Hi, we want a small quadcopter that children fly at home by tilting one hand. The hand controller exists already and talks on 2.4 GHz. It needs ring guards that light up, because these things hit walls all the time: against a flat wall the guard must touch, never the blades. It should survive a 1 m drop on a hard floor, and a parent should be able to change a broken rotor with one small screwdriver. It also has to hold its own height and notice walls on all four sides and the floor below. Put the power button on top.

Keep it within 190 x 190 mm and 55 mm high, and under 80 g. It runs on a single 3.7 V lithium cell. Give the four rotor drives 12 W together in hover, and get 0.11 hours of hover from a charge. With the battery half empty it must still lift 1.25 times its own weight, or it will feel dead. The battery comes out for charging on our existing USB lead, which takes a keyed two-pole plug at 2 mm pitch. It is a toy, so the battery compartment has to meet EN IEC 62115. No wires should show from above.

We plan on 100,000 a year. It's a mid-priced toy, so cost matters, but not to the point where it flies badly. How it's made and who makes it is up to you.

The designer's answer:

## What 73 g asks of four rotors

I start from a budget of 63 g. The pieces with their leads add up to about 73 g, so I size the drives for 73 g. Each rotor then lifts 18.25 g in hover.

I estimate that a 70 mm three-blade rotor lifts 17 g at 10,000 rpm and takes 1.6 mN m. Lift and torque rise with speed squared:

- Hover: 10,360 rpm and 1.72 mN m.
- Full drive, charged cell: 12,600 rpm, 2.5 mN m and 0.26 N of lift per rotor.
- Crash: a 1 m drop brings 0.073 x 9.81 x 1 = 0.7 J. I also allow 5 N sideways on a blade.

## Large slow rotors or small fast ones

The candidate motor is a coreless 7 x 16 mm type of 19,000 rpm/V, which gives 0.5 mN m/A. Winding, switch, fuse and leads add up to 0.75 ohm.

| Option | Hover, per rotor | Verdict |
|---|---|---|
| 70 mm rotor, direct | 1.72 / 0.5 = 3.44 A; 3.44² x 0.75 = 8.9 W of heat | heat alone breaks the 12 W |
| 46 mm rotor, direct | 1.87 W x 70/46 = 2.8 W at the shaft | 11.4 W for four, which leaves 0.6 W for all losses |
| 70 mm rotor, 3:1 gear | 1.72 / 3 / 0.9 / 0.5 = 1.27 A; 1.2 W of heat | 13.2 W for four |
| 70 mm rotor, 3.8:1 gear | 1.72 / 3.8 / 0.9 / 0.5 = 1.0 A; 0.8 W of heat | chosen |

The geared motor turns at 39,370 rpm, which is 2.07 V of back-EMF. That makes 2.07 x 1.01 + 0.76 = 2.85 W a motor, or 11.4 W for four. The motor's no-load current isn't in these sums, and 0.04 A of it would use up the 12 W: 2.07 x 1.05 + 0.83 = 3.0 W a motor. It also cuts hover time and lift, so it must be measured before release; if it is too high, the craft needs a freer-running motor or less weight. Full drive takes 2.5 / 3.8 / 0.9 / 0.5 = 1.5 A.

Module 0.25 with 10 and 38 teeth gives 6 mm centres. Module 0.3 would need 7.2 mm, and a longer cup that reaches under the low trailing edges of the blades. Teeth this fine stop overlapping once the centres are 0.08 mm too wide, so the first drives must be measured warm. Motor and bushes are pressed in and push their seats about 0.05 mm apart, so I mould the seats at 5.95 mm.

## Rings that meet the wall first

The rings are 74.4 mm inside and 85.4 mm outside, on an 86 mm square. Neighbours stand 0.6 mm apart and are tied by a junction. A flat wall stops 7.7 mm from the blades.

The leading edges at the tips run about 2 mm above the light bands, where a finger or a curtain that slides over a low ring could touch a blade. Rings 2.5 mm taller would cover them, but two 0.75 mm walls round four rings add about 3.4 g, or 5% of the weight. So the inner walls alone rise, for about 2.2 g. They stand 3.5 mm above the outer rims, since lift and end play raise the tips a little further. A dummy finger and a curtain, slid over the rim with the rotor running, must show whether that is enough.

Rings, spokes, gear cups and deck are one moulding. Four separate rings would be replaceable, but would put a screwed joint in the path of every knock on a ring.

## A drive pod that is also the leg

The cell hangs below the rings, so the craft needs legs to clear the floor. The motor stands upright inside each leg, which saves a separate piece.

- Five lands, 0.1 mm tight, hold the can in a slotted sleeve. Two toes in the cup stop it from rising.
- The rotor shaft, 1.47 mm, runs in two bronze bushes. Its head takes the lift under the lower one; end play is 0.3 mm.
- The bushes are 5.4 mm apart at their middles and the blades 11 mm above the middle of the upper one. The 5 N knock bends the shaft with 55 N mm, or 55 / 0.312 = 176 MPa, which the steel bears: hardened to class 8.8, it yields at 640 MPa.
- The propeller sits on the gear, keyed by two flats and held by one screw.
- The cup has a roof, since hair and carpet fibre would reach the mesh in an open one. Only the hub comes out, with about 0.35 mm of air round it.

## A battery that comes out at every charge

I choose a 430 mAh pouch, 20 x 37 x 9 mm. At 30 C it gives 12.9 A against 6.2 A at full drive. The keyed plug pair carries 9 A.

With 12 W for the drives, hover would last only 6.4 minutes, and with the 13.2 W of a 3:1 gear only 5.8. The 38-tooth gear brings it to 6.4 x 12 / 11.4 = 6.7 minutes. In exchange, full drive on a half-empty cell drops to about 11,630 rpm, which should lift 4 x 17 x 1.163² / 73 = 1.26 times the weight. Both pass by under 2% on my estimates, so a flight at full weight must confirm them before moulds are cut.

A loose lid gets lost, so the door hinges at the rear and folds back by 182°. Its M1.6 screw stays in it, held by a slit washer, and runs in a brass insert because it is used at every charge. Two foam pads, squeezed 0.8 mm, hold the cell and let it swell.

## Sensing walls, floor and height

One infrared emitter looks out of each junction and one looks down. A single receiver hangs with its lens below the belly, where it sees all round. Black tubes and sleeves keep stray light out. A barometer under open-cell foam measures height. The antenna is a 31 mm wire, a quarter wave at 2.4 GHz.

## Pieces, materials and moulds

At this volume moulds pay for every plastic piece but the insulating sheet. PP is light and bends before it cracks.

| Piece | Material | Process and what it asks |
|---|---|---|
| Frame | PP | injection; hollow from below, flat parting, four slides |
| Canopy | PP | injection; the button is a tongue of the roof |
| Lower shell, door | PP | injection; one slide each for the hinge |
| Motor carriers | PP | injection; seats open upward or downward |
| Light bands | natural PP | injection; snap hooks |
| Propellers, two hands | PP | injection; blades swell toward the hub |
| Sensor tubes | black PP | injection |
| Gears, pinions | acetal | injection; low friction without grease |
| Feet | EPDM rubber | pressed in a mould |
| Rotor shafts | steel 23MnB4 | cold headed, hardened, ground, nickel plated |
| Flight board | FR4 | four layers |
| Foam pieces, insulating sheet | foam, PET | die cut |

Motors, bushes, cell, LED strings, connectors, fuses, infrared parts and screws are bought.

## Wires out of sight

Motor leads leave the foot of the can, climb a duct in the carrier and run in the hollow inner spoke. Light and infrared leads lie between frame and lower shell. Twelve keyed sockets hang under the board through windows in the deck. A comb with slots of about 0.9 mm grips the 1.1 mm battery leads, so that a tug does not reach the solder.

## Building and mending

1. Lay the LED strings in the frame, snap in the bands and press in the sensor tubes.
2. Build the four drives and screw them on from below.
3. Screw down the board and push in the plugs.
4. Set on the canopy and screw the lower shell up to it and the frame.
5. Fit cell, plug pair and door, then the propellers.

A propeller needs one screw. A motor is changed with its whole drive, because the gear above it is pressed on for good. That takes longer, as its plug is inside: the propeller and the battery come off first, then the eight shell screws and three carrier screws.

## Check against the brief

| Target | Verdict |
|---|---|
| 190 x 190 x 55 mm | met: 171.4 x 171.4 x 45.7 mm, button included |
| Under 80 g | met by the sum of pieces, about 73 g; over my 63 g budget |
| 12 W for the drives in hover | calculated 11.4 W, without no-load current; to be tested |
| 0.11 h (6.6 min) | estimated 6.4 x 12 / 11.4 = 6.7 min without no-load current, hardly any margin; to be tested |
| Lift 1.25 times weight, half-empty cell | estimated 11,630 rpm: 4 x 17 x 1.163² / 73 = 1.26 without no-load current, hardly any margin; to be tested |
| Guard meets a flat wall first | met, by 7.7 mm when level and about 4 mm at 30° of tilt |
| Ring guards light up | met: eight LEDs under the light band of each ring |
| 1 m drop | to be tested |
| Rotor changed with one screwdriver | met, one screw |
| Height, wall and floor sensing | hardware provided; to be tested |
| 3.7 V cell, 2.4 GHz, charging plug | met in the parts chosen, with two keyed poles at 2 mm; radio link and the plug's fit on your USB lead to be tested |
| EN IEC 62115 | captive door screw provided; to be tested |
| Button on top, no wires in view | met |
| 100,000 a year | processes suit it |
| Mid-priced | not costed; pieces, moulds and assembly must be added up and set against your target price, which I still need |

Weak spots, of which the second is unsolved and I guard against the others:

- The roofs of the cups keep hair from the gears, but a child's hair can still wind round a hub above them or slip in through the gap beside it. A tress held over a running rotor must show whether the motor stops before it pulls.
- Dots tell the two propeller hands apart, but nothing stops a wrong one from being fitted. Before release, gear and propeller need flats that differ between the hands; the model doesn't have them yet.
- A blocked motor would draw about 5 A through a plug that is rated for 2 A, so safety rests first on the controller's current limit. In case that fails, each motor has a fast 1.5 A fuse on the board, which opens within seconds at 3 A: a nearly empty cell drives only about 3.4 V / 1.0 ohm = 3.4 A through a warm, blocked motor. Full drive takes 1.5 A, which the fuse carries without reserve. Its derating for heat and repeated bursts is still to be worked out; if it falls short, the controller must limit how long full drive lasts.

## Trials before the moulds are cut

Five trials hold up the release: the motor's no-load current, finger and curtain at the rims, hair at the hubs, a blocked motor with the controller's limit switched off, and the flight at full weight. So do the flats that must differ between the propeller hands.

design.py (build123d, millimetres) builds the pieces and their assembly, and ends with product, the parts list, where each made piece names the folder of its shop programs. Its other words: bodies: what moves as one, the first standing still; joins: how the copies of a body hold; joints: a tree, each at 0 in the pose drawn; after: joints that move first; holds_by: the pair that keeps a setting, or hand, or load; lifted: off the floor for this move; flexible: thin and springy; stops: copies that meet at the end of a range; couples: gears, screws, belts and cables; followers: pushed along until they touch; cables: drawn only; order: each copy with the way it comes from, and how far; show: about six seconds of the product at work; limbs: a latch, tab or flap that bends as part of its piece; yearly: how many are made in a year; spec: the ratings, loads, sizes and flows of such a product; drives: what moves each axis; balances: it walks, flies, swims or balances. Part 1 of 2:

FILE: design.py
"""Hand-motion toy quadcopter: four geared rotors in lit ring guards."""

import functools
import math

from build123d import *


# ---------------------------------------------------------------- layout
# Heights are above the floor. The pieces of a drive have their origin under the rotor, with x toward the body.
HALF_PITCH = 43  # rotor axes from the middle, both ways
ARM = HALF_PITCH * math.sqrt(2)
SEAM = 29  # underside of rings, spokes and cups
WALL = 0.8
DRAFT = 0.6
RING_CENTRES = [(-HALF_PITCH, -HALF_PITCH), (HALF_PITCH, -HALF_PITCH), (HALF_PITCH, HALF_PITCH), (-HALF_PITCH, HALF_PITCH)]
INWARD = [45, 135, 225, 315]  # front left, front right, rear right, rear left
BLADE_ANGLES = [10, 67, 60, 110]
QUARTERS = [0, 90, 180, 270]

# ---------------------------------------------------------------- screws
SCREW_D, SCREW_LENGTH, SCREW_PITCH = 1.4, 4, 0.6  # thread-forming, for plastics
PAN_D, PAN_HEIGHT = 2.6, 1
SINK_D = 2.6
MACHINE_D, MACHINE_PITCH, INSERT_D, INSERT_LENGTH = 1.6, 0.35, 2.5, 3  # M1.6 in brass for the door, which is opened at every charge
INSERT_HOLE = 2.1  # the hot insert melts its knurl into this
CAPTIVE_HEAD_D, CAPTIVE_LENGTH, CAPTIVE_SHANK, CAPTIVE_NECK_D, CAPTIVE_THREAD = 3, 8, 2, 1.1, 2.5  # the door's screw stays in the door (EN IEC 62115)
RETAINER_D, RETAINER_THICK, SCREW_DROP = 2.8, 0.2, CAPTIVE_THREAD + 0.4  # undone, its thread hangs on the washer, clear of the insert
RETAINER_BORE, RETAINER_SLIT = 1.35, 0.1
PILOT_D, PILOT_DEPTH, CLEAR_D, BOSS_D = 1.1, 4, 1.6, 3.2

# ---------------------------------------------------------------- frame
RING_IN, RING_OUT = 37.2, 42.7
RING_LEAN = 0.15
RING_CREASE, RING_TOP, CREASE_R = 36.3, 38, 0.6
RING_WALL = 0.75
GUARD_TOP, GUARD_LEAN, GUARD_R = 41.5, 0.25, 0.25  # the inner wall rises past the leading edges of the tips
BAND_IN, BAND_OUT, BAND_SEAT, BAND_TOP = 38.2, 40.7, 37.2, 38.3
BAND_LAND = 0.3
BAND_PLAY, GROOVE_LEAN = 0.1, 0.015
STRING_OUT, STRING_SEAT = 39.1, 36.5  # groove for the lights, inside the windows of the hooks
STRING_R, STRING_WIDTH, STRING_HEIGHT, STRING_LEDS = (BAND_IN + STRING_OUT) / 2, 0.7, 0.55, 8
HOOK_ANGLES, HOOK_WIDTH, HOOK_THICK, HOOK_BARB, HOOK_CATCH, HOOK_PLAY = [25, 105, 180, 255, 335], 2, 0.8, 0.4, 32.4, 0.15  # hold the band down
HOOK_WINDOW = (1.65, HOOK_WIDTH + 0.4)  # the barb, bent aside, takes 1.35
PIP_DEPTH, PIP_WIDTH = 1.2, 1.6  # keys the band
DECK, CEILING = 36.6, 35.7
JUNCTION, JUNCTION_WALL, JUNCTION_WIDTH, JUNCTION_BLEND = 57.2, 2.4, 8, 0.5
SENSOR_Z, SENSOR_D = 32.9, 4.8
SPOKE_ANGLES = [0, 120, 240]
SPOKE_ROWS = [(SEAM, 4.2), (32.4, 4.05), (34.2, 2)]  # height, width
CHANNEL_ROWS = [(SEAM, 2.7), (32.1, 2.55), (33.4, 1.1)]
SPREAD = 0.05  # the motor and the bushes, pressed in, push their seats this far apart
CENTRES = 6 - SPREAD  # rotor to motor, as moulded; the gears run at 6
CUP_ROWS = [(SEAM, 7.4, 5.3), (34.7, 7.25, 5.15), (36, 6.3, 4.2)]  # height, radius at the rotor, radius at the motor
CUP_BLEND = 1.2
CUP_ROOM_ROWS = [(SEAM, 6.6, 4.5), (34.4, 6.45, 4.35), (35.3, 5.8, 3.7)]
HUB_GAP = 0.4  # the roof of the cup keeps hair from the gears and lets only the hub through
EAR_AT, EAR_THICK = 8.8, 1.2
INNER_EAR_AT, INNER_EAR_D = 15.5, 4.8
INNER_SCREW_OFFSET, LEAD_SLOT, LEAD_SLOT_TOP = 0.7, 0.7, 31.6  # the motor leads pass beside the third screw
ARM_SCREW_AT, CANOPY_SCREW_AT, BOARD_SCREW_AT = 41, 25.5, 13
POST_D = 4  # takes the sprue
ROW_AT, ROW_PITCH, ROW_WINDOW = 12.4, 4.6, (5.4, 12.4)  # three sockets hang through the deck at each diagonal
STRING_WINDOW, STRING_LEAD_AT = (1.9, 3.4), (39.2, -3)  # passes the string's plug
SUPPLY_AT, SUPPLY_PITCH = (-1.5, 17.8), 2.6
COMB_AT, COMB_SIZE, COMB_BOTTOM = (-3.7, 22.3), (6.6, 1.1), 30.4  # grips the supply leads and bars the window under it
KEEPER_AT, KEEPER_LENGTH = 8, 4  # ribs that keep the sheet on its pegs
SUPPLY_D, GRIP_WIDTH, GRIP_Z = 1.1, 0.85, 32.2
BELLY_EYE_AT = 17.6

# ---------------------------------------------------------------- canopy
CANOPY_TOP = 45.2
CANOPY_SIDE = [(42.5, DECK), (43.3, 38.3), (43.9, 38.5), (44.1, 40.8), (47.6, CANOPY_TOP)]  # radius about a rotor, height
CANOPY_END = [(31.2, DECK), (29.8, 38.1), (22.8, 38.6), (22.6, 40.8), (16.6, CANOPY_TOP)]  # distance along an axis, height
CANOPY_ROOM_SIDE = [(43.4, DECK), (43.9, 37.6), (44.75, 37.9), (44.9, 40.5), (48, CANOPY_TOP - WALL)]
CANOPY_ROOM_END = [(30, DECK), (29.4, 37.3), (22, 37.8), (21.8, 40.4), (16.3, CANOPY_TOP - WALL)]
SKIRT_BLEND, FACET_BLEND = 0.6, 0.4
BUTTON_AT, BUTTON_D, BUTTON_DOME, BUTTON_GAP = 9.4, 6.8, 0.5, 0.5
TONGUE_WIDTH, TONGUE_ROOT = 3.6, 15
NECK_THICK, NECK_FROM = 0.5, 12.6  # soft enough to take up 0.2 of error in the switch's height
BUTTON_POST_D, BUTTON_PLAY = 2, 0.1
HEEL_AT, HEEL_D, HEEL_GAP = 6.8, 1.2, 0.8  # lands on the board before the neck is overbent
SWITCH_SIZE, SWITCH_HEIGHT, SWITCH_TRAVEL = (4.2, 2.8, 1.4), 1.9, 0.25
FOAM_CLAW, FOAM_GRIP = (0.7, 2.4, 1.5), 0.15  # thickness, width and depth of four ribs that hold the barometer's foam

# ---------------------------------------------------------------- lower shell and door
PLATE, BAY_WALL = 0.9, 1.05
PLATE_TOP = SEAM + PLATE
PLATE_CUT_R = 38.2
BELLY, BELLY_WIDTH, BELLY_FRONT, BELLY_CORNER, BELLY_BLEND = 16.6, 25.6, -21.5, 6, 0.8
BELLY_REAR, TAIL_R, TAIL_CORNER = 31.4, 38.35, 2.2  # the tail holds the plug pair and its leads, and the rear canopy screw is reached through it
DOOR_FLOOR, DOOR_TOP = BELLY + PLATE, 22  # the door is a tray: its walls surround the foot of the cell, which stands out when it is open
DOOR_GAP = 0.05
DOOR_SCREW_AT, DOOR_BOSS_D, DOOR_SWING = -19.1, 4.6, 182.3  # folded back, it lies against the rear rings
RETAINER_SEAT = BELLY + CAPTIVE_LENGTH - CAPTIVE_THREAD - SCREW_DROP - RETAINER_THICK
DOOR_BOSS_CORE = [(INSERT_D / 2, DOOR_TOP + INSERT_LENGTH + 2), (INSERT_D / 2 + 0.3, PLATE_TOP)]
HINGE_AT, KNUCKLE_R, KNUCKLE_WIDTH, LUG_WIDTH, HINGE_PLAY = BELLY_REAR + 2.2, 1.6, 6.4, 1.6, 0.2
PIN_D, PIN_LENGTH = 1.5, 10
CELL_SIZE, CELL_AT, CELL_PLAY, CELL_SIDE_PLAY = (20, 37, 9), 2, 0.25, 0.4  # 902035 pouch with its protection board, 20.5 x 37 at most
CELL_BOTTOM = SEAM - CELL_SIZE[2]
PAD_SIZE, PAD_PITCH, PAD_SQUEEZE = (16, 7, 3), 24.4, 0.8  # foam in the door holds any cell up and lets it swell
PAD_SEAT, POCKET_DEPTH = CELL_BOTTOM + PAD_SQUEEZE - PAD_SIZE[2], 1.4
BAY_WINDOW, PEG_AT, PEG_D = (14, 16), 11.5, 3.08
SHEET_SIZE, SHEET_CORNER, SHEET_HOLE = (18, 33, 0.2), 2, 3
VENT_SIZE, VENT_PITCH = (8, 1.2), 3.5  # air to the barometer and the board
PAIR_AT, PAIR_Z, PAIR_PLAY, CRADLE_PITCH = 25.5, 21.2, 0.2, 4.2  # the plug pair lies loose across the tail, proud of the rim, and comes out with the cell
PAIR_WINDOW_AT = (-4.6, 24.7)  # the socket is passed through here as the shell goes on
BACKING, BACKING_PLAY, LEAD_IN = 1.1, 0.5, 0.6  # ribs
TURRET_BOTTOM = 19  # guards the receiver's legs
MARK_D, MARK_HEIGHT, MARK_PITCH, MARK_AT = 1, 0.3, 2.4, 21.3  # one dot under the blades and beside the rings of hand A, two of hand B

# ---------------------------------------------------------------- drive
MOTOR_D, MOTOR_LENGTH, MOTOR_SHAFT_D, MOTOR_SHAFT_TOP = 7, 16, 1, 34.9  # 716 coreless motor; its shaft ends under the roof of the cup
MOTOR_TOP = SEAM - 0.2
MOTOR_SEAT = MOTOR_TOP - MOTOR_LENGTH
PRESS = 0.1  # on the diameter: plain seats, knurls, and the lands round the motor
LANDS = [(45, 1.5), (110, 0.5), (180, 0.5), (250, 0.5), (315, 1.5)]  # angle and width; the mesh pushes the can on to the broad ones
MOTOR_KNURL_D, MOTOR_KNURL_FROM = 1.08, 31.5
BOWL_ROWS = [(21.7, 2.75, 4.65), (23.3, 2.9, 4.7), (26.5, 7.3, 5.2), CUP_ROWS[0]]
BOWL_ROOM = [(2.4, SEAM), (2.5, 24.5), (3.2, 24.5), (6.5, 26.9), (6.6, SEAM)]  # radius, height
STOP_ANGLES, STOP_REACH, STOP_WIDTH = [-60, 60], 2.4, 1.1  # in the cup, over the motor
RIB_ANGLES, LOCATOR_TOP = [75, 180, 285], 30.2
FOOT_D, FOOT_HEIGHT = 4.8, 3.4
STEM_D, STEM_LENGTH, BARB = 2.8, 2.6, 0.4
LEG = [(2.45, FOOT_HEIGHT), (2.85, 4), (3.15, 8.5), (4.45, 12.2), (4.6, BOWL_ROWS[0][0])]  # radius, height
LEG_ROOM = [(2, FOOT_HEIGHT + STEM_LENGTH), (2.3, 9), (2.6, MOTOR_SEAT)]
SLOT_ANGLES, SLOT_WIDTH, SLOT_TOP = [150, 210], 1.2, 20.5
DUCT_END, DUCT_WIDTH, DUCT_BOTTOM = 14, 3, 21
BUSH_D, BUSH_BORE, BUSH_LENGTH = 3, 1.5, 2
LOWER_BUSH, UPPER_BUSH, END_PLAY = 22.6, 28, 0.15  # at each end, when the tip of the shaft meets the floor of the gear's bore
SHAFT_D, SHAFT_HEAD_D, SHAFT_HEAD, KNURL_D, KNURL_FROM, SHAFT_TOP = BUSH_BORE - 0.03, 2.4, 0.6, 1.42, 32.4, 35.2
MODULE, PINION_TEETH, GEAR_TEETH, SHIFT, BACKLASH = 0.25, 10, 38, 0.3, 0.09
RATIO = GEAR_TEETH / PINION_TEETH
GEAR_BOTTOM = UPPER_BUSH + BUSH_LENGTH + END_PLAY
GEAR_FACE, TOOTH_LEAD_IN, GEAR_WEB = (30.3, 31.8), 0.25, 1
PINION_FACE = (30.1, MOTOR_SHAFT_TOP)  # pressed on by a flat ram, which stops on the end of the shaft
SPIGOT_D, SPIGOT_TOP, FLAT_AT, FLAT_FROM, SPIGOT_PLAY = 3.2, 39.9, 1.25, 35.6, 0.05

# ---------------------------------------------------------------- propeller
ROTOR_R = 35
HUB_BOTTOM, HUB_NECK, HUB_TOP, HUB_D, HUB_HEAD_D = GEAR_FACE[1], 40, 42.3, 4.8, 5.2
RECESS_D, RECESS_FLOOR, HUB_BLENDS = 3.1, 40.9, (0.5, 0.3)  # outside and inside of the rim
# span, leading edge ahead of the axis, its height, thickness; the root bears 5 MPa in hover and 8 at full speed
BLADE_ROWS = [(0.5, 2.1, 40.9, 1.9), (4.5, 2.15, 41, 1.3), (10, 2.2, 41, 0.85), (36, 2.5, 40.1, 0.7)]
MARK_SPAN = 13
CAMBER = [(6, 2), (12, 5.8)]  # behind the leading edge, drop
TRAILING_EDGE = [(1, -1.3), (3, -1.7), (9.1, -8.1), (ROTOR_R - 0.2, -2.4)]
TIP_ROUNDS = (1.2, 2.6)  # trailing, leading

# ---------------------------------------------------------------- electrics
BOARD_Z, BOARD_THICK, BOARD_REACH, BOARD_CUT_R = 38.7, 0.8, 21, 45.3  # screwed hard on four bosses; the inertial chip filters out the motors' shake
BOARD_TOP = BOARD_Z + BOARD_THICK
WIRE_HOLE, SUPPLY_HOLE, LEAD_HOLE, POST_HOLE = 0.6, 1.1, 0.8, 0.5
ANTENNA_LENGTH, ANTENNA_RISE, ANTENNA_BEND = 31, 4, 1.5  # a quarter wave at 2.4 GHz
ANTENNA_AT, ANTENNA_RUN = (7.8, -4.5), 14
BAROMETER_AT, FOAM_SIZE, FOAM_CORNER = (0, -8.5), (5, 5, 5), 0.5
FUSE_SIZE, FUSE_AT = (1.6, 0.8, 0.45), 9  # 0603, one toward each motor
# plug pairs: socket, nose of the plug, body of the plug (width, thickness, length), and pitch; each kind fits only its own
BATTERY_PAIR = [(6.2, 3, 5), (5, 2, 3), (6.2, 3, 3), 2]  # BT2.0
MOTOR_PAIR = [(4.25, 3.2, 4.2), (3.05, 2, 2.8), (4.25, 3.2, 1.5), 1.25]  # Molex PicoBlade
LIGHT_PAIR = [(3.8, 2, 2.3), (2.4, 1.1, 1.5), (3, 1.5, 1.6), 0.8]  # JST SUR, two poles
EMITTER_PAIR = [(4.6, 2, 2.3), (3.2, 1.1, 1.5), (3.8, 1.5, 1.6), 0.8]  # JST SUR, three poles, one of them empty
SOCKET_WINDOW = (BATTERY_PAIR[0][0] + 2 * PAIR_PLAY, BATTERY_PAIR[0][1] + 2 * PAIR_PLAY)
POST_OFFSET = 0.45  # of a motor socket's posts from its middle
LAMP_D, LAMP_FLANGE_D, LAMP_LENGTH, LAMP_FLANGE, LEAD_PITCH, LEAD = 3, 3.8, 5.2, 1, 2.54, 0.45  # T-1 package
TUBE_LENGTH, COLLAR_D = 5.2, 5.4
COLLAR_LENGTH = TUBE_LENGTH - JUNCTION_WALL - 0.05
SIDE_LAMP_AT, SIDE_LEADS = JUNCTION - TUBE_LENGTH - LAMP_FLANGE, 3
EMITTER_Z, RECEIVER_Z = PLATE_TOP + 1.4, BELLY + 0.4  # backs of the flanges; the receiver's lens hangs under the belly and sees all round
SLEEVE_D = 4.4  # black sleeves, shut by the board, keep all light but the echo from the receiver
EMITTER_SLEEVE, RECEIVER_SLEEVE = BOARD_Z - EMITTER_Z + LAMP_LENGTH + 0.6, BOARD_Z - RECEIVER_Z + LAMP_FLANGE + 0.2

ON_BASE = (Align.CENTER, Align.CENTER, Align.MIN)


def level(z):
    return Plane.XY.offset(z)


def turned(outline, rounds=()):
    """A solid of revolution about z, from (radius, height) corners; rounds: (number of a corner, radius)."""
    with BuildPart() as part:
        with BuildSketch(Plane.XZ) as section:
            with BuildLine():
                Polyline(*outline, close=True)
            make_face()
            for corner, radius in rounds:
                fillet(section.vertices().sort_by_distance(outline[corner])[0], radius)
        revolve(axis=Axis.Z)
    return part.part


def core_of(outline):
    """The same, filled to the axis."""
    return turned([(0, outline[0][1]), *outline, (0, outline[-1][1])])


def pilot(z, depth):
    """A drafted screw hole with a lead-in, from its mouth at z."""
    return core_of([(PILOT_D / 2 + 0.2, z), (PILOT_D / 2 + 0.02, z + math.copysign(0.25, depth)), (PILOT_D / 2 + 0.02 - abs(depth) * math.tan(math.radians(DRAFT)), z + depth)])


def pod_shape(rows):
    """The egg that holds rotor and motor, lofted through (height, rotor radius, motor radius)."""
    with BuildPart() as part:
        for z, big, small in rows:
            touch = math.degrees(math.acos((big - small) / CENTRES))
            a, b = Vector(big, 0).rotate(Axis.Z, touch), Vector(small, 0).rotate(Axis.Z, touch) + (CENTRES, 0)
            with BuildSketch(level(z)):
                with BuildLine():
                    ThreePointArc(a, (-big, 0), (a.X, -a.Y))
                    Line((a.X, -a.Y), (b.X, -b.Y))
                    ThreePointArc((b.X, -b.Y), (CENTRES + small, 0), b)
                    Line(b, a)
                make_face()
        loft(ruled=True)
    return part.part


def bar(rows, start, end):
    """A drafted bar along x, lofted through (height, width)."""
    with BuildPart() as part:
        for z, width in rows:
            with BuildSketch(level(z)):
                with Locations(((start + end) / 2, 0)):
                    Rectangle(end - start - 0.04 * abs(z - rows[0][0]), width)
        loft(ruled=True)
    return part.part


def rib(outline, thick):
    """A rib from its (y, z) outline, thick across x at the first corner, which is its root, and drafted from there."""
    root = outline[0][1]
    tip = max((z for _, z in outline), key=lambda z: abs(z - root))
    with BuildPart() as part:
        with BuildSketch(Plane.YZ):
            Polygon(*outline, align=None)
        extrude(amount=thick, both=True)
        with BuildSketch(Plane.XZ):
            lean = abs(tip - root) * math.tan(math.radians(DRAFT))
            Polygon((-thick / 2, root), (thick / 2, root), (thick / 2 - lean, tip), (lean - thick / 2, tip), align=None)
        extrude(amount=ARM, both=True, mode=Mode.INTERSECT)
    return part.part


def marks(count, height):
    """Raised dots in a row along x, which point down from z = 0."""
    with BuildPart() as part:
        with GridLocations(MARK_PITCH, 1, count, 1):
            add(core_of([(MARK_D / 2, 0), (MARK_D / 2 - 0.1, -height)]))
    return part.part


def cross(half_length, width, cut_r, z, height):
    """The body between the rings, with an arm into each junction."""
    with BuildPart() as part:
        with BuildSketch(level(z)):
            Rectangle(2 * HALF_PITCH, 2 * HALF_PITCH)
            Rectangle(2 * half_length, width)
            Rectangle(width, 2 * half_length)
        extrude(amount=height, taper=DRAFT)
        with BuildSketch(level(z)):
            with Locations(*RING_CENTRES):
                Circle(cut_r)
        extrude(amount=height, mode=Mode.SUBTRACT)
    return part.part


PODS = [Location((x, y, 0), (0, 0, angle)) for (x, y), angle in zip(RING_CENTRES, INWARD)]
SIDES = [Rot(0, 0, angle) for angle in QUARTERS]  # front, right, rear, left
EARS = [Rot(0, 0, angle) * Pos(EAR_AT, 0) for angle in SPOKE_ANGLES[1:]]
CARRIER_SCREWS = [*EARS, Pos(INNER_EAR_AT, INNER_SCREW_OFFSET)]
HOOKS = [Rot(0, 0, angle) for angle in HOOK_ANGLES]
STOPS = [Pos(CENTRES, 0) * Rot(0, 0, angle) for angle in STOP_ANGLES]
BOARD_SCREWS = [(0, -BOARD_SCREW_AT), (BOARD_SCREW_AT, 0), (0, BOARD_SCREW_AT), (-BOARD_SCREW_AT, 0)]
RECEIVER_AT, EMITTER_AT = BELLY_EYES = [(-BELLY_EYE_AT, 0), (BELLY_EYE_AT, 0)]


# ================================================================ frame
def pip(play):
    """The round-nosed key in the band's seat; with play, the band's notch for it."""
    radius = PIP_WIDTH / 2 + play
    with BuildSketch(level(BAND_SEAT)) as outline:
        with Locations((BAND_OUT - PIP_DEPTH + PIP_WIDTH / 2, 0)):
            Circle(radius)
            Rectangle(PIP_DEPTH - PIP_WIDTH / 2 + BAND_LAND - 0.1, 2 * radius, align=(Align.MIN, Align.CENTER))
        with Locations((BAND_OUT + BAND_LAND - 0.1, 0)):
            Rectangle(PIP_WIDTH, 2 * PIP_WIDTH, align=(Align.MIN, Align.CENTER), mode=Mode.SUBTRACT)
    return outline.sketch


def ring_guard():
    """One ring with its spokes and cup, still solid."""
    with BuildPart() as cup:
        add(pod_shape(CUP_ROWS))
        fillet(cup.edges().filter_by(Plane.XY).group_by(Axis.Z)[1], CUP_BLEND)
    with BuildPart() as part:
        add(turned([(RING_IN, SEAM), (RING_OUT, SEAM), (RING_OUT - RING_LEAN, RING_CREASE), (BAND_OUT + BAND_LAND, RING_TOP),
                    (BAND_OUT + GROOVE_LEAN, RING_TOP), (BAND_OUT, BAND_SEAT), (STRING_OUT + GROOVE_LEAN, BAND_SEAT), (STRING_OUT, STRING_SEAT),
                    (BAND_IN, STRING_SEAT), (BAND_IN - 4 * GROOVE_LEAN, GUARD_TOP),
                    (RING_IN + GUARD_LEAN, GUARD_TOP)], [(2, CREASE_R), (-2, GUARD_R), (-1, GUARD_R)]))
        with Locations(*[Rot(0, 0, angle) for angle in SPOKE_ANGLES]):
            add(bar(SPOKE_ROWS, 3, RING_IN + 2))
        add(cup.part)
        extrude(pip(0), amount=BAND_TOP - BAND_SEAT)
    return part.part


def frame_room():
    """The hollow under rings, junctions and deck, in which the leads lie."""
    inner, outer = RING_IN + RING_WALL, RING_OUT - RING_WALL
    with BuildPart() as part:
        add(cross(JUNCTION - JUNCTION_WALL, JUNCTION_WIDTH, inner + 1, SEAM, CEILING - SEAM))
        with Locations(*PODS):
            add(turned([(inner, SEAM), (outer, SEAM), (outer - 1.2 * RING_LEAN, CEILING), (inner + 1.2 * RING_LEAN, CEILING)]))
    return part.part


def motor_stop():
    """A rib under the roof of the cup, whose toe holds the motor down."""
    with BuildPart() as part:
        add(bar([(CUP_ROOM_ROWS[2][0] + 0.1, STOP_WIDTH + 0.15), (SEAM, STOP_WIDTH)], STOP_REACH, CUP_ROWS[1][2] - 0.45))
    return part.part


def lead_channel():
    """The hollow of the inner spoke, narrowed to a slot beside the carrier's third screw."""
    top, width = CHANNEL_ROWS[-1][0], CHANNEL_ROWS[0][1]
    start, end = INNER_EAR_AT - SCREW_D - 0.1, INNER_EAR_AT + SCREW_D + 0.1
    with BuildPart() as boss:
        add(bar([(top, 2 * width + 0.1), (SEAM, 2 * width)], start, end))
        with Locations((INNER_EAR_AT, LEAD_SLOT - 1.5 * width, SEAM)):
            add(bar([(0, 2 * width), (LEAD_SLOT_TOP - SEAM, 2 * width - 0.06)], -width, width), mode=Mode.SUBTRACT)
    with BuildPart() as part:
        add(bar(CHANNEL_ROWS, CENTRES + CUP_ROWS[0][2], RING_IN + 2))
        add(boss.part, mode=Mode.SUBTRACT)
    return part.part


def comb():
    """A rib under the deck with two slots that pinch the supply leads."""
    with BuildPart() as part:
        add(bar([(CEILING, COMB_SIZE[1]), (COMB_BOTTOM, COMB_SIZE[1] - 0.15)], -COMB_SIZE[0] / 2, COMB_SIZE[0] / 2))
        with Locations(*[Location((x, 0, 0), (0, 0, 90)) for x in (-SUPPLY_PITCH / 2, SUPPLY_PITCH / 2)]):
            add(bar([(COMB_BOTTOM, SUPPLY_D + 0.1), (COMB_BOTTOM + 0.6, GRIP_WIDTH + 0.05), (GRIP_Z + 0.7, GRIP_WIDTH)], -1, 1), mode=Mode.SUBTRACT)
    return part.part


def deck_ways(z):
    """Windows for the sockets, the leads and the bands' hooks, holes for the canopy's bosses and the belly sensors."""
    with BuildSketch() as window:
        with Locations((BAND_OUT, 0)):
            Rectangle(2 * HOOK_WINDOW[0], HOOK_WINDOW[1])
        Circle(BAND_OUT, mode=Mode.INTERSECT)
    with BuildSketch(level(z)) as ways:
        with PolarLocations(ROW_AT, 4, 45):
            RectangleRounded(*ROW_WINDOW, 0.8)
        with Locations(SUPPLY_AT):
            RectangleRounded(*SOCKET_WINDOW, 2 * PAIR_PLAY)
        with PolarLocations(CANOPY_SCREW_AT, 4):
            Circle(BOSS_D / 2 + 0.15)
        with Locations(*BELLY_EYES):
            Circle(SLEEVE_D / 2 + 0.25)
        with Locations(*[pod * Pos(*STRING_LEAD_AT) for pod in PODS]):
            RectangleRounded(*STRING_WINDOW, 0.4)
        with Locations(*[pod * hook for pod in PODS for hook in HOOKS]):
            add(window.sketch)
    return ways.sketch


@functools.cache
def make_frame():
    with BuildPart() as deck:
        add(cross(JUNCTION, JUNCTION_WIDTH, BAND_OUT + 0.8, SEAM, DECK - SEAM))
        fillet(deck.edges().group_by(Axis.Z)[-1].sort_by_distance((0, 0, DECK))[-4:], JUNCTION_BLEND)
    with BuildPart() as part:
        with Locations(*PODS):
            add(ring_guard())
        add(deck.part)
        add(frame_room(), mode=Mode.SUBTRACT)
        # cups, and spokes hollowed from below; the inner one opens into the body
        with Locations(*PODS):
            add(pod_shape(CUP_ROOM_ROWS), mode=Mode.SUBTRACT)
            add(core_of([(HUB_D / 2 + HUB_GAP + 0.05, GEAR_FACE[1]), (HUB_D / 2 + HUB_GAP, CUP_ROWS[2][0] + 0.1)]), mode=Mode.SUBTRACT)
            add(lead_channel(), mode=Mode.SUBTRACT)
            with Locations(*[Rot(0, 0, angle) for angle in SPOKE_ANGLES[1:]]):
                add(bar(CHANNEL_ROWS, EAR_AT + BOSS_D / 2, RING_IN - 0.1), mode=Mode.SUBTRACT)
        with Locations(*[pod * stop for pod in PODS for stop in STOPS]):
            add(motor_stop())
        with Locations(*[pod * hook for pod in PODS for hook in HOOKS]):  # catches for the bands
            add(bar([(CEILING, HOOK_WIDTH), (HOOK_CATCH, HOOK_WIDTH - 0.2)], BAND_OUT + 0.02, RING_OUT - RING_WALL + 0.2))
        with Locations(COMB_AT):
            add(comb())
        with Locations((0, -KEEPER_AT), (0, KEEPER_AT)):
            add(bar([(CEILING, BACKING - 0.2), (COMB_BOTTOM, BACKING - 0.35)], -KEEPER_LENGTH / 2, KEEPER_LENGTH / 2))
        # bosses for the lower shell and the board
        with PolarLocations(ARM_SCREW_AT, 4):
            add(core_of([(BOSS_D / 2 - 0.1, PLATE_TOP), (BOSS_D / 2, CEILING)]))
        with Locations(*BOARD_SCREWS):
            add(core_of([(BOSS_D / 2 - 0.05, BOARD_Z - PILOT_DEPTH - WALL), (BOSS_D / 2, DECK), (BOSS_D / 2 - 0.05, BOARD_Z)]))
        add(core_of([(POST_D / 2 + 0.1, DECK), (POST_D / 2, BOARD_Z)]))
        with Locations(*BOARD_SCREWS):
            add(pilot(BOARD_Z, -PILOT_DEPTH), mode=Mode.SUBTRACT)
        with Locations(*[pod * place for pod in PODS for place in CARRIER_SCREWS]):
            add(pilot(SEAM, SCREW_LENGTH - EAR_THICK + 0.6), mode=Mode.SUBTRACT)
        with PolarLocations(ARM_SCREW_AT, 4):
            add(pilot(PLATE_TOP, CEILING - PLATE_TOP - 0.3), mode=Mode.SUBTRACT)
        extrude(deck_ways(CEILING), amount=BAND_SEAT - CEILING, mode=Mode.SUBTRACT)
        with Locations(*[side * Pos(0, -JUNCTION + JUNCTION_WALL / 2, SENSOR_Z) for side in SIDES]):
            Cylinder((SENSOR_D - PRESS) / 2, JUNCTION_WALL + 1, rotation=(90, 0, 0), mode=Mode.SUBTRACT)
    return part.part


def band_hook():
    """A leg under the band, barbed outward."""
    outer, catch = BAND_OUT - BAND_PLAY, HOOK_CATCH - HOOK_PLAY
    with BuildPart() as part:
        with BuildSketch(Plane.XZ):
            Polygon((outer - HOOK_THICK, BAND_SEAT + 0.3), (outer - HOOK_THICK + 0.15, catch - 1.4), (outer - 0.1, catch - 1.4), (BAND_OUT + 0.05 + HOOK_BARB, catch - 0.2),
                    (BAND_OUT + 0.05 + HOOK_BARB, catch), (outer + 0.05, catch), (outer - 0.03, BAND_SEAT + 0.3), align=None)
        extrude(amount=HOOK_WIDTH, both=True)
        add(bar([(BAND_SEAT + 0.3, HOOK_WIDTH), (catch - 1.4, HOOK_WIDTH - 0.2)], BAND_IN, RING_OUT), mode=Mode.INTERSECT)
    return part.part


def make_light_band():
    inner, outer = BAND_IN + BAND_PLAY, BAND_OUT - BAND_PLAY
    with BuildPart() as part:
        add(turned([(inner + 0.2, BAND_SEAT), (outer - 0.2, BAND_SEAT), (outer, BAND_SEAT + 0.2), (outer, BAND_TOP), (inner, BAND_TOP), (inner, BAND_SEAT + 0.2)]))
        with Locations(*HOOKS):
            add(band_hook())
        extrude(pip(1.5 * BAND_PLAY), amount=BAND_TOP - BAND_SEAT, mode=Mode.SUBTRACT)
    return part.part


def make_led_string():
    with BuildPart() as part:
        with BuildSketch(level(STRING_SEAT)):
            Circle(STRING_R + STRING_WIDTH / 2)
            Circle(STRING_R - STRING_WIDTH / 2, mode=Mode.SUBTRACT)
            Rectangle(RING_OUT, PIP_WIDTH + 0.4, align=(Align.MIN, Align.CENTER), mode=Mode.SUBTRACT)
        extrude(amount=0.15)
        with BuildSketch(level(STRING_SEAT)):
            with PolarLocations(STRING_R, STRING_LEDS, 180 / STRING_LEDS):
                Rectangle(0.5, 1)  # 0402
        extrude(amount=STRING_HEIGHT)
    return part.part


# ================================================================ canopy
def faceted(side, end):
    """A four-pointed hood: flat facets on the axes, hollow ones that follow the rings."""
    with BuildPart() as part:
        for reach, z in end:
            with BuildSketch(level(z)):
                Rectangle(2 * reach, 2 * reach)
        loft(ruled=True)
        with Locations(*RING_CENTRES):
            add(core_of([(side[0][0], side[0][1] - 1), *side, (side[-1][0], side[-1][1] + 1)]), mode=Mode.SUBTRACT)
    return part.part


@functools.cache
def make_canopy():
    with BuildPart() as part:
        add(faceted(CANOPY_SIDE, CANOPY_END))
        fillet(part.edges().filter_by_position(Axis.Z, DECK + 0.4, CANOPY_SIDE[1][1] + 0.05), SKIRT_BLEND)
        fillet(part.edges().filter_by_position(Axis.Z, CANOPY_END[3][1] - 0.1, CANOPY_TOP + 0.1), FACET_BLEND)
        add(faceted(CANOPY_ROOM_SIDE, CANOPY_ROOM_END), mode=Mode.SUBTRACT)
        # the button is a tongue of the roof
        with BuildSketch(level(CANOPY_TOP)):
            for grow, mode in ((BUTTON_GAP, Mode.ADD), (0, Mode.SUBTRACT)):
                with Locations((0, BUTTON_AT)):
                    Circle(BUTTON_D / 2 + grow, mode=mode)
                    Rectangle(TONGUE_WIDTH + 2 * grow, TONGUE_ROOT - BUTTON_AT, align=(Align.CENTER, Align.MIN), mode=mode)
        extrude(amount=-WALL, mode=Mode.SUBTRACT)
        with BuildSketch(Plane.XZ.offset(-BUTTON_AT)):
            with BuildLine():
                crown = TangentArc((0, CANOPY_TOP + BUTTON_DOME), (BUTTON_D / 2 - 0.1, CANOPY_TOP), tangent=(1, 0))
                Polyline(crown @ 1, (0, CANOPY_TOP), crown @ 0)
            make_face()
        revolve(axis=Axis((0, BUTTON_AT, 0), (0, 0, 1)))
        with Locations((0, BUTTON_AT)):
            add(core_of([(BUTTON_POST_D / 2 - 0.1, BOARD_TOP + SWITCH_HEIGHT + BUTTON_PLAY), (BUTTON_POST_D / 2, CANOPY_TOP - WALL)]))
        with Locations((0, HEEL_AT)):
            add(core_of([(HEEL_D / 2 - 0.06, BOARD_TOP + HEEL_GAP), (HEEL_D / 2, CANOPY_TOP - WALL)]))
        with BuildSketch(Plane.YZ):
            Polygon((NECK_FROM - 0.3, CANOPY_TOP - WALL), (TONGUE_ROOT, CANOPY_TOP - WALL), (TONGUE_ROOT - 0.2, CANOPY_TOP - NECK_THICK), (NECK_FROM, CANOPY_TOP - NECK_THICK), align=None)
        extrude(amount=TONGUE_WIDTH / 2 + BUTTON_GAP - 0.05, both=True, mode=Mode.SUBTRACT)
        # claws for the barometer's foam, with a lead-in
        thick, width, depth = FOAM_CLAW
        face, ceiling = FOAM_SIZE[0] / 2 - FOAM_GRIP, CANOPY_TOP - WALL
        with Locations(*[Pos(*BAROMETER_AT) * side for side in SIDES]):
            add(rib([(face, ceiling), (face + 0.02, ceiling - depth + 0.5), (face + 0.25, ceiling - depth), (face + thick + 0.05, ceiling - depth), (face + thick + 0.08, ceiling)], width))
        # bosses that pass through the deck to the lower shell
        roof = CANOPY_ROOM_END[2][1]
        with PolarLocations(CANOPY_SCREW_AT, 4):
            add(core_of([(BOSS_D / 2 - 0.3, PLATE_TOP), (BOSS_D / 2 - 0.1, PLATE_TOP + 0.3), (BOSS_D / 2, roof)]))
            add(pilot(PLATE_TOP, roof - PLATE_TOP - 1), mode=Mode.SUBTRACT)
    return part.part


# ================================================================ lower shell and door
def belly_outline(z, inset=0):
    """Round in front; its tail runs in between the rear rings."""
    with BuildSketch(level(z)) as outline:
        with Locations((0, (BELLY_FRONT + BELLY_REAR) / 2)):
            Rectangle(BELLY_WIDTH - 2 * inset, BELLY_REAR - BELLY_FRONT - 2 * inset)
        with Locations(*RING_CENTRES[2:]):
            Circle(TAIL_R + inset, mode=Mode.SUBTRACT)
        front, shoulders, _ = outline.vertices().group_by(Axis.Y)
        fillet(front + shoulders, BELLY_CORNER - inset)
        fillet(outline.vertices().group_by(Axis.Y)[-1], TAIL_CORNER - inset)
    return outline.sketch


def hinge_lug(lean):
    """A rib down the back of the bay that ends in an eye."""
    with BuildPart() as part:
        with BuildSketch(Plane.YZ):
            with BuildLine():
                nose = CenterArc((HINGE_AT, DOOR_TOP), KNUCKLE_R, 180, 180)
                Polyline(nose @ 1, (HINGE_AT + KNUCKLE_R + lean, SEAM), (BELLY_REAR - 0.4, SEAM), (BELLY_REAR - 0.4, DOOR_TOP + 2 * DOOR_GAP), nose @ 0)
            make_face()
        extrude(amount=LUG_WIDTH, both=True)
        with BuildSketch(Plane.XZ):
            Polygon(*[(side * (LUG_WIDTH / 2 + more), z) for side, more, z in ((1, 0, DOOR_TOP - 2), (1, 1.2 * lean, SEAM), (-1, 1.2 * lean, SEAM), (-1, 0, DOOR_TOP - 2))], align=None)
        extrude(amount=2 * HINGE_AT, both=True, mode=Mode.INTERSECT)
    return part.part


def turret_bore():
    """A funnel that finds the receiver's sleeve as the shell goes on."""
    bore = SLEEVE_D / 2 + 0.15
    return core_of([(bore, TURRET_BOTTOM), (bore + 0.15, PLATE_TOP - LEAD_IN), (bore + 0.15 + LEAD_IN, PLATE_TOP)])


def cradle():
    """The cell's rear stop, and ledges with sloping cheeks on which the plug pair lies; its leads fold in between them."""
    (width, thick, _), stop, wall = BATTERY_PAIR[0], CELL_AT + CELL_SIZE[1] / 2 + CELL_PLAY, BELLY_REAR - BAY_WALL
    front, rear, ledge = PAIR_AT - width / 2 - PAIR_PLAY, PAIR_AT + width / 2 + PAIR_PLAY, PAIR_Z + thick / 2
    tip, rim = ledge - 1.6, DOOR_TOP + 2 * DOOR_GAP
    with BuildPart() as part:
        add(rib([(stop, SEAM), (stop + 0.07, ledge), (stop + 0.4, ledge - 0.8), (stop + BACKING - 0.1, ledge - 0.8), (stop + BACKING, SEAM)], CRADLE_PITCH + BACKING + 0.2))
        with GridLocations(CRADLE_PITCH, 1, 2, 1):
            add(rib([(stop + 0.4, SEAM), (stop + 0.45, tip), (front - 0.5, tip), (front, ledge), (front + 1, ledge), (front + 1.1, SEAM)], BACKING))
            add(rib([(rear - 1.1, SEAM), (rear - 1, ledge), (rear, ledge), (rear + LEAD_IN, tip), (wall - 0.35, tip), (wall - 0.3, rim), (wall + 0.4, rim), (wall + 0.4, SEAM)], BACKING))
    return part.part


def cell_guide(face, wall):
    """A rib from a wall of the bay to the cell's face at y, with a lead-in."""
    end = DOOR_TOP + LEAD_IN
    return rib([(face, SEAM), (face + 0.05, end + 2), (face + 1.1, end), (wall, end), (wall, SEAM)], BACKING)


@functools.cache
def make_lower_shell():
    rim = DOOR_TOP + DOOR_GAP
    lean = (SEAM - rim) * math.tan(math.radians(DRAFT))
    with BuildPart() as part:
        add(cross(JUNCTION - JUNCTION_WALL - 0.2, JUNCTION_WIDTH, PLATE_CUT_R, SEAM, PLATE))
        # battery bay
        loft([belly_outline(rim), belly_outline(SEAM, -lean)], ruled=True)
        loft([belly_outline(rim, BAY_WALL), belly_outline(SEAM, BAY_WALL + lean)], ruled=True, mode=Mode.SUBTRACT)
        with GridLocations(1, CELL_SIZE[0], 1, 2):
            with Locations(SIDES[1], SIDES[3]):
                add(cell_guide(CELL_SIZE[0] / 2 + CELL_SIDE_PLAY, BELLY_WIDTH / 2 - 0.4))
        with GridLocations(CELL_SIZE[0] / 2, 1, 2, 1):
            with Locations(SIDES[2]):
                add(cell_guide(CELL_SIZE[1] / 2 + CELL_PLAY - CELL_AT, -BELLY_FRONT - 0.4))
        add(cradle())
        with Locations((0, DOOR_SCREW_AT)):
            bore, radius = INSERT_HOLE / 2, DOOR_BOSS_D / 2
            add(core_of([(radius - 0.35, DOOR_TOP), (radius - 0.05, DOOR_TOP + LEAD_IN), (radius - 0.05 + lean, SEAM)]))
            add(core_of([(bore + 0.15, DOOR_TOP), (bore, DOOR_TOP + 0.3), (bore, DOOR_TOP + INSERT_LENGTH + 1)]), mode=Mode.SUBTRACT)
            add(core_of(DOOR_BOSS_CORE), mode=Mode.SUBTRACT)
        with GridLocations(KNUCKLE_WIDTH + 2 * HINGE_PLAY + LUG_WIDTH, 1, 2, 1):
            add(hinge_lug(lean))
        with Locations((0, HINGE_AT, DOOR_TOP)):
            Cylinder(PIN_D / 2, PIN_LENGTH + 2, rotation=(0, 90, 0), mode=Mode.SUBTRACT)
        # the receiver's turret, and the dots that say which propeller belongs to each ring
        with Locations(RECEIVER_AT):
            add(core_of([(SLEEVE_D / 2 + 0.9, TURRET_BOTTOM), (SLEEVE_D / 2 + 1.1, SEAM)]))
            add(turret_bore(), mode=Mode.SUBTRACT)
        for k, angle in enumerate(INWARD):
            with Locations(Rot(0, 0, angle) * Pos(-MARK_AT, 0, SEAM) * SIDES[1]):
                add(marks(1 + k % 2, MARK_HEIGHT))
        # on top: pegs for the sheet, and ramped ribs that stop the side emitters if they are poked
        with Locations((0, -PEG_AT), (0, PEG_AT)):
            add(core_of([(PEG_D / 2, PLATE_TOP), (PEG_D / 2, PLATE_TOP + 0.6), (PEG_D / 2 - 0.3, PLATE_TOP + 0.9)]))
        face, top = SIDE_LAMP_AT - BACKING_PLAY, SENSOR_Z - 0.7
        with Locations(*SIDES):
            add(rib([(face, PLATE_TOP), (face - 0.02, top - 0.9), (face - LEAD_IN, top), (face - BACKING - 0.1, top), (face - BACKING - 0.15, PLATE_TOP)], LAMP_FLANGE_D))
        with BuildSketch(level(SEAM)):
            RectangleRounded(*BAY_WINDOW, 2)
            with Locations(PAIR_WINDOW_AT):
                RectangleRounded(*SOCKET_WINDOW, 2 * PAIR_PLAY, rotation=90)
            with Locations(EMITTER_AT):
                Circle(SLEEVE_D / 2 + 0.4)
            for radius in (CANOPY_SCREW_AT, ARM_SCREW_AT):
                with PolarLocations(radius, 4):
                    Circle(CLEAR_D / 2)
        extrude(amount=PLATE, mode=Mode.SUBTRACT)
    return part.part


def countersink(z, head_d=SINK_D, clear_d=CLEAR_D):
    """A 90 degree seat that opens downward at z, with its clearance hole."""
    return core_of([(head_d / 2, z), (clear_d / 2, z + (head_d - clear_d) / 2), (clear_d / 2, z + 3)])

@functools.cache
def make_battery_door():
    lean = (DOOR_TOP - BELLY) * math.tan(math.radians(DRAFT))
    with BuildPart() as part:
        loft([belly_outline(BELLY, lean), belly_outline(DOOR_TOP)], ruled=True)
        fillet(part.edges().group_by(Axis.Z)[0], BELLY_BLEND)
        loft([belly_outline(DOOR_FLOOR, BAY_WALL + lean), belly_outline(DOOR_TOP, BAY_WALL)], ruled=True, mode=Mode.SUBTRACT)
        # knuckle, on two gussets down the rear wall
        wall = BELLY_REAR - 0.4
        with GridLocations(KNUCKLE_WIDTH - LUG_WIDTH, 1, 2, 1):
            add(rib([(wall, DOOR_TOP), (HINGE_AT, DOOR_TOP), (HINGE_AT + 0.7, DOOR_TOP - 1.3), (wall, DOOR_FLOOR)], LUG_WIDTH - 0.1))
        with Locations((0, wall, DOOR_TOP)):
            Box(KNUCKLE_WIDTH, HINGE_AT - wall, BAY_WALL, align=(Align.CENTER, Align.MIN, Align.MAX))
        with Locations((0, HINGE_AT, DOOR_TOP)):
            Cylinder(KNUCKLE_R, KNUCKLE_WIDTH, rotation=(0, 90, 0))
            Cylinder((PIN_D + HINGE_PLAY) / 2, KNUCKLE_WIDTH, rotation=(0, 90, 0), mode=Mode.SUBTRACT)
        # two tongues centre it in the bay; a rib keeps the plug pair in its cradle
        inner, outer, top = CELL_SIZE[0] / 2 + CELL_SIDE_PLAY + 0.15, BELLY_WIDTH / 2 - BAY_WALL - 0.15, DOOR_TOP + 1.5
        with Locations(SIDES[1], SIDES[3]):
            add(rib([(inner, DOOR_FLOOR), (inner + 0.06, top - 1), (inner + 0.25, top), (outer - 0.3, top), (outer - 0.02, top - 0.8), (outer, DOOR_TOP),
                     (outer + 0.5, DOOR_TOP), (outer + 0.5, DOOR_FLOOR)], 3 * BACKING))
        start, top = PAIR_AT - 2, PAIR_Z - BATTERY_PAIR[0][1] / 2 - PAIR_PLAY
        add(rib([(start - 1, DOOR_FLOOR), (start, top), (wall, top), (wall, DOOR_FLOOR)], WALL))
        # two pockets grip the pads; a web ties the front one to the screw's boss
        start, end, top = DOOR_SCREW_AT + RETAINER_D / 2, -PAD_PITCH / 2, PAD_SEAT + POCKET_DEPTH
        add(rib([(start, DOOR_FLOOR), (start, top), (end, top), (end, DOOR_FLOOR)], 3 * BACKING))
        pocket = [size - 2 * FOAM_GRIP for size in PAD_SIZE[:2]]
        for z, grow, taper, mode in ((DOOR_FLOOR, WALL, DRAFT, Mode.ADD), (PAD_SEAT, 0, -DRAFT, Mode.SUBTRACT)):
            with BuildSketch(level(z)):
                with GridLocations(1, PAD_PITCH, 1, 2):
                    RectangleRounded(*[size + 2 * grow for size in pocket], FOAM_CORNER + grow)
            extrude(amount=top - z, taper=taper, mode=mode)
        # the screw's boss: the washer is pressed to the floor of its bore, and the thread can sink in down to it
        with Locations((0, DOOR_SCREW_AT)):
            add(core_of([(DOOR_BOSS_D / 2, DOOR_FLOOR), (DOOR_BOSS_D / 2 - lean, DOOR_TOP)]))
            grip = (RETAINER_D - PRESS) / 2
            add(core_of([(grip, RETAINER_SEAT), (grip, RETAINER_SEAT + 0.5), (grip + 0.2, DOOR_TOP)]), mode=Mode.SUBTRACT)
            add(countersink(BELLY, CAPTIVE_HEAD_D, MACHINE_D + 0.2), mode=Mode.SUBTRACT)
        with BuildSketch(level(BELLY)):
            with GridLocations(1, VENT_PITCH, 1, 5):
                SlotOverall(*VENT_SIZE)
        extrude(amount=PLATE, mode=Mode.SUBTRACT)
    return part.part


def make_cell_pad():
    # the cell squeezes it, but it is drawn free
    with BuildPart() as part:
        with BuildSketch():
            RectangleRounded(*PAD_SIZE[:2], FOAM_CORNER)
        extrude(amount=PAD_SIZE[2])
    return part.part


def make_insulating_sheet():
    with BuildPart() as part:
        with BuildSketch():
            RectangleRounded(*SHEET_SIZE[:2], SHEET_CORNER)
            with Locations((0, -PEG_AT), (0, PEG_AT)):
                Circle(SHEET_HOLE / 2, mode=Mode.SUBTRACT)
        extrude(amount=SHEET_SIZE[2])
    return part.part


# ================================================================ drive
def motor_seat():
    """Five lands grip the can over its whole length and spring the slit sleeve open, so that it still holds the motor when warm; the bore between them is drafted."""
    bore = MOTOR_D / 2 + 0.02
    with BuildPart() as part:
        add(core_of([*LEG_ROOM, (bore, MOTOR_SEAT), (bore + 0.15, SEAM - LEAD_IN), (bore + 0.25, SEAM), (bore + 0.27, GEAR_BOTTOM)]))
        for angle, width in LANDS:
            with Locations(Rot(0, 0, angle)):
                add(bar([(SEAM, width), (MOTOR_SEAT, width + 0.3)], MOTOR_D / 4, MOTOR_D), mode=Mode.SUBTRACT)
        crest = (MOTOR_D - PRESS) / 2
        add(core_of([(crest, MOTOR_SEAT), (crest, SEAM - LEAD_IN), (bore + 0.2, SEAM)]))
    return part.part


def carrier_room():
    """What the carrier has hollow from above: bowl, motor seat, leg, duct and upper bush seat."""
    with BuildPart() as part:
        add(turned(BOWL_ROOM))
        with Locations((CENTRES, 0)):
            add(core_of([(MOTOR_D / 2 + 1.05, BOWL_ROWS[0][0]), (MOTOR_D / 2 + 0.9, SEAM)]), mode=Mode.SUBTRACT)
        with Locations(*[Rot(0, 0, angle) for angle in RIB_ANGLES]):
            add(bar([(BOWL_ROWS[1][0], WALL + 0.2), (SEAM, WALL)], 1, CUP_ROWS[0][1]), mode=Mode.SUBTRACT)
        with Locations((CENTRES, 0)):
            add(motor_seat())
        add(bar([(SEAM, DUCT_WIDTH - 2 * WALL + 0.35), (LEG_ROOM[1][1] + 0.8, DUCT_WIDTH - 2 * WALL - 0.05)], CENTRES + 1, DUCT_END - WALL))
        add(core_of([(SHAFT_D / 2 + 0.3, UPPER_BUSH - 1), (SHAFT_D / 2 + 0.3, UPPER_BUSH), ((BUSH_D - PRESS) / 2, UPPER_BUSH),
                     ((BUSH_D - PRESS) / 2, UPPER_BUSH + BUSH_LENGTH - 0.4), (BUSH_D / 2 + 0.2, UPPER_BUSH + BUSH_LENGTH - 0.2)]))
    return part.part


@functools.cache
def make_motor_carrier():
    with BuildPart() as part:
        add(pod_shape(BOWL_ROWS))
        with Locations((CENTRES, 0)):
            add(core_of(LEG))
        add(core_of([(BOWL_ROOM[0][0] - 0.05, SEAM), (BOWL_ROOM[0][0] - 0.1, UPPER_BUSH + BUSH_LENGTH - 0.2)]))
        # duct for the leads, and an ear under each spoke
        with BuildSketch(level(SEAM)):
            with Locations((DUCT_END, 0)):
                Rectangle(DUCT_END - CENTRES, DUCT_WIDTH + 0.3, align=(Align.MAX, Align.CENTER))
        extrude(amount=DUCT_BOTTOM - SEAM, taper=DRAFT)
        fillet(part.edges().filter_by(Axis.Y).sort_by_distance((DUCT_END, 0, DUCT_BOTTOM))[0], 0.5)
        with BuildSketch(level(SEAM)):
            with Locations((INNER_EAR_AT, 0)):
                Circle(INNER_EAR_D / 2)
                Rectangle(INNER_EAR_AT - CENTRES, SPOKE_ROWS[0][1], align=(Align.MAX, Align.CENTER))
            with Locations(*EARS):
                with Locations((-2, 0)):
                    SlotCenterToCenter(4, SPOKE_ROWS[0][1])
        extrude(amount=-EAR_THICK)
        add(carrier_room(), mode=Mode.SUBTRACT)
        # three pilots that centre it in the cup
        reach = CUP_ROOM_ROWS[0][1] - 0.1
        for angle in RIB_ANGLES:
            with BuildSketch(Plane.XZ.rotated((0, 0, angle))):
                Polygon((reach - 1.1, SEAM), (reach, SEAM), (reach, LOCATOR_TOP - 0.4), (reach - 0.3, LOCATOR_TOP), (reach - 1.05, LOCATOR_TOP), align=None)
            extrude(amount=WALL / 2, both=True)
        # from below: lower bush seat, screw seats, foot socket, and the slots that let the sleeve grip
        add(core_of([(BUSH_D / 2 + 0.2, LEG[2][1]), (BUSH_D / 2 + 0.07, LOWER_BUSH), ((BUSH_D - PRESS) / 2, LOWER_BUSH + 0.2), ((BUSH_D - PRESS) / 2, LOWER_BUSH + BUSH_LENGTH),
                     (SHAFT_D / 2 + 0.35, LOWER_BUSH + BUSH_LENGTH), (SHAFT_D / 2 + 0.3, UPPER_BUSH - 1)]), mode=Mode.SUBTRACT)
        with Locations(*CARRIER_SCREWS):
            add(countersink(SEAM - EAR_THICK), mode=Mode.SUBTRACT)
        with Locations((CENTRES, 0)):
            add(core_of([(STEM_D / 2 + 0.3, FOOT_HEIGHT), (STEM_D / 2, FOOT_HEIGHT + 0.4), (STEM_D / 2 - 0.03, LEG_ROOM[0][1])]), mode=Mode.SUBTRACT)
            with Locations(*[Rot(0, 0, angle) for angle in SLOT_ANGLES]):
                add(bar([(LEG[2][1], SLOT_WIDTH + 0.3), (SLOT_TOP, SLOT_WIDTH)], MOTOR_D / 2 - 0.35, MOTOR_D), mode=Mode.SUBTRACT)
    return part.part


def make_foot():
    """Its barbed stem buttons into the leg."""
    neck = FOOT_HEIGHT + STEM_LENGTH
    with BuildPart() as part:
        add(core_of([(FOOT_D / 2, 0), (FOOT_D / 2, FOOT_HEIGHT), (STEM_D / 2, FOOT_HEIGHT), (STEM_D / 2, neck),
                     (STEM_D / 2 + BARB, neck), (STEM_D / 2 + BARB, neck + 0.3), (STEM_D / 2 - BARB, neck + 1.8)]))
        fillet(part.edges().group_by(Axis.Z)[0], 0.5)
    return part.part


def toothed(teeth, shift, z):
    """A 20 degree involute wheel with a tooth on +x."""
    pressure = math.radians(20)
    pitch_r = MODULE * teeth / 2
    base, root, tip = pitch_r * math.cos(pressure), pitch_r - MODULE * (1.25 - shift), pitch_r + MODULE * (1 + shift) - 0.03
    half = (MODULE * (math.pi / 2 + 2 * shift * math.tan(pressure)) - BACKLASH / 2) / (2 * pitch_r)
    involute = lambda angle: math.tan(angle) - angle
    width = lambda r: half + involute(pressure) - involute(math.acos(min(base / r, 1)))
    start = max(base, root + 0.05)
    flank = [root, start, (2 * start + tip) / 3, tip]
    at = lambda r, angle: (r * math.cos(angle), r * math.sin(angle))
    step = 2 * math.pi / teeth
    with BuildSketch(level(z)) as outline:
        with BuildLine():
            for k in range(teeth):
                up, down = ([at(r, k * step + way * width(r)) for r in flank] for way in (-1, 1))
                for side in (up, down):
                    Line(*side[:2])
                    ThreePointArc(*side[1:])
                Line(up[-1], down[-1])
                Line(down[0], at(root, (k + 1) * step - width(root)))
        make_face()
    return outline.sketch


def spigot(play):
    """The gear's spigot with two flats; with play, the propeller's socket for it."""
    radius, top, step = SPIGOT_D / 2 + play, SPIGOT_TOP + 4 * play, FLAT_FROM + 4 * play
    with BuildPart() as part:
        add(core_of([(radius, GEAR_FACE[1]), (radius - 0.08, top - 0.3), (radius - 0.2, top)]))
        with BuildSketch(Plane.XZ):
            Polygon((FLAT_AT + play + 0.04, step), (SPIGOT_D, step), (SPIGOT_D, top), (FLAT_AT + play, top), align=None)
            mirror(about=Plane.YZ)
        extrude(amount=SPIGOT_D, both=True, mode=Mode.SUBTRACT)
    return part.part


@functools.cache
def make_rotor_gear():
    guide, bore = SHAFT_D / 2, (KNURL_D - PRESS) / 2
    with BuildPart() as part:
        extrude(toothed(GEAR_TEETH, -SHIFT, GEAR_FACE[0]), amount=GEAR_FACE[1] - GEAR_FACE[0])
        tip = MODULE * (GEAR_TEETH / 2 + 1 - SHIFT)
        add(turned([(tip - 2 * TOOTH_LEAD_IN, GEAR_FACE[0]), (tip, GEAR_FACE[0]), (tip, GEAR_FACE[0] + TOOTH_LEAD_IN)]), mode=Mode.SUBTRACT)  # the teeth find the pinion's gaps
        add(core_of([(BUSH_D / 2 - 0.1, GEAR_BOTTOM), (BUSH_D / 2, GEAR_FACE[0])]))  # thrust face
        add(spigot(0))
        add(core_of([(guide + 0.15, GEAR_BOTTOM), (guide, GEAR_BOTTOM + 0.3), (guide, KNURL_FROM), (bore, KNURL_FROM + 0.3), (bore, SHAFT_TOP)]), mode=Mode.SUBTRACT)
        add(pilot(SPIGOT_TOP, SHAFT_TOP + GEAR_WEB - SPIGOT_TOP), mode=Mode.SUBTRACT)
    return part.part


@functools.cache
def make_pinion():
    bore = (MOTOR_KNURL_D - PRESS) / 2
    with BuildPart() as part:
        extrude(toothed(PINION_TEETH, SHIFT, PINION_FACE[0]), amount=PINION_FACE[1] - PINION_FACE[0])
        add(core_of([(bore + 0.15, PINION_FACE[0]), (bore, PINION_FACE[0] + 0.3), (bore, PINION_FACE[1])]), mode=Mode.SUBTRACT)
    return part.part


SHAFT_UNDER_HEAD = LOWER_BUSH - END_PLAY
SHAFT = [(SHAFT_HEAD_D / 2 - 0.2, SHAFT_UNDER_HEAD - SHAFT_HEAD), (SHAFT_HEAD_D / 2, SHAFT_UNDER_HEAD - SHAFT_HEAD + 0.2), (SHAFT_HEAD_D / 2, SHAFT_UNDER_HEAD),
         (SHAFT_D / 2, SHAFT_UNDER_HEAD), (SHAFT_D / 2, KNURL_FROM - 0.2), (KNURL_D / 2, KNURL_FROM), (KNURL_D / 2, SHAFT_TOP - 0.3), (KNURL_D / 2 - 0.15, SHAFT_TOP)]


def make_rotor_shaft():
    # the straight knurl stands at its crests
    with BuildPart() as part:
        add(core_of(SHAFT))
    return part.part


def make_bush():
    with BuildPart() as part:
        Cylinder(BUSH_D / 2, BUSH_LENGTH, align=ON_BASE)
        chamfer(part.edges().filter_by(GeomType.CIRCLE), 0.15)
        Cylinder(BUSH_BORE / 2, BUSH_LENGTH, align=ON_BASE, mode=Mode.SUBTRACT)
    return part.part


def make_motor_can():
    with BuildPart() as part:
        add(core_of([(MOTOR_D / 2 - 0.2, MOTOR_SEAT), (MOTOR_D / 2, MOTOR_SEAT + 0.2), (MOTOR_D / 2, MOTOR_TOP - 0.3), (MOTOR_D / 2 - 0.3, MOTOR_TOP), (1.1, MOTOR_TOP), (1.1, MOTOR_TOP + 0.5)]))
        add(core_of([(MOTOR_SHAFT_D / 2 + 0.02, MOTOR_SEAT + 4), (MOTOR_SHAFT_D / 2 + 0.02, MOTOR_TOP + 0.5)]), mode=Mode.SUBTRACT)
    return part.part


def make_motor_shaft():
    # the straight knurl stands at its crests
    with BuildPart() as part:
        add(core_of([(MOTOR_SHAFT_D / 2, MOTOR_SEAT + 4.05), (MOTOR_SHAFT_D / 2, MOTOR_KNURL_FROM - 0.1), (MOTOR_KNURL_D / 2, MOTOR_KNURL_FROM),
                     (MOTOR_KNURL_D / 2, MOTOR_SHAFT_TOP - 0.4), (MOTOR_SHAFT_D / 2 - 0.15, MOTOR_SHAFT_TOP)]))
    return part.part


# ================================================================ propellers
def camber_line(ahead, z, thick, side=0):
    """Three points across the blade, from its nose back: on its middle, or on its upper (1) or lower (-1) face."""
    lift = side * thick / 2
    return [(ahead - thick / 2, z + lift), *[(ahead - behind, z - drop + lift * (1 + behind / 60)) for behind, drop in CAMBER]]
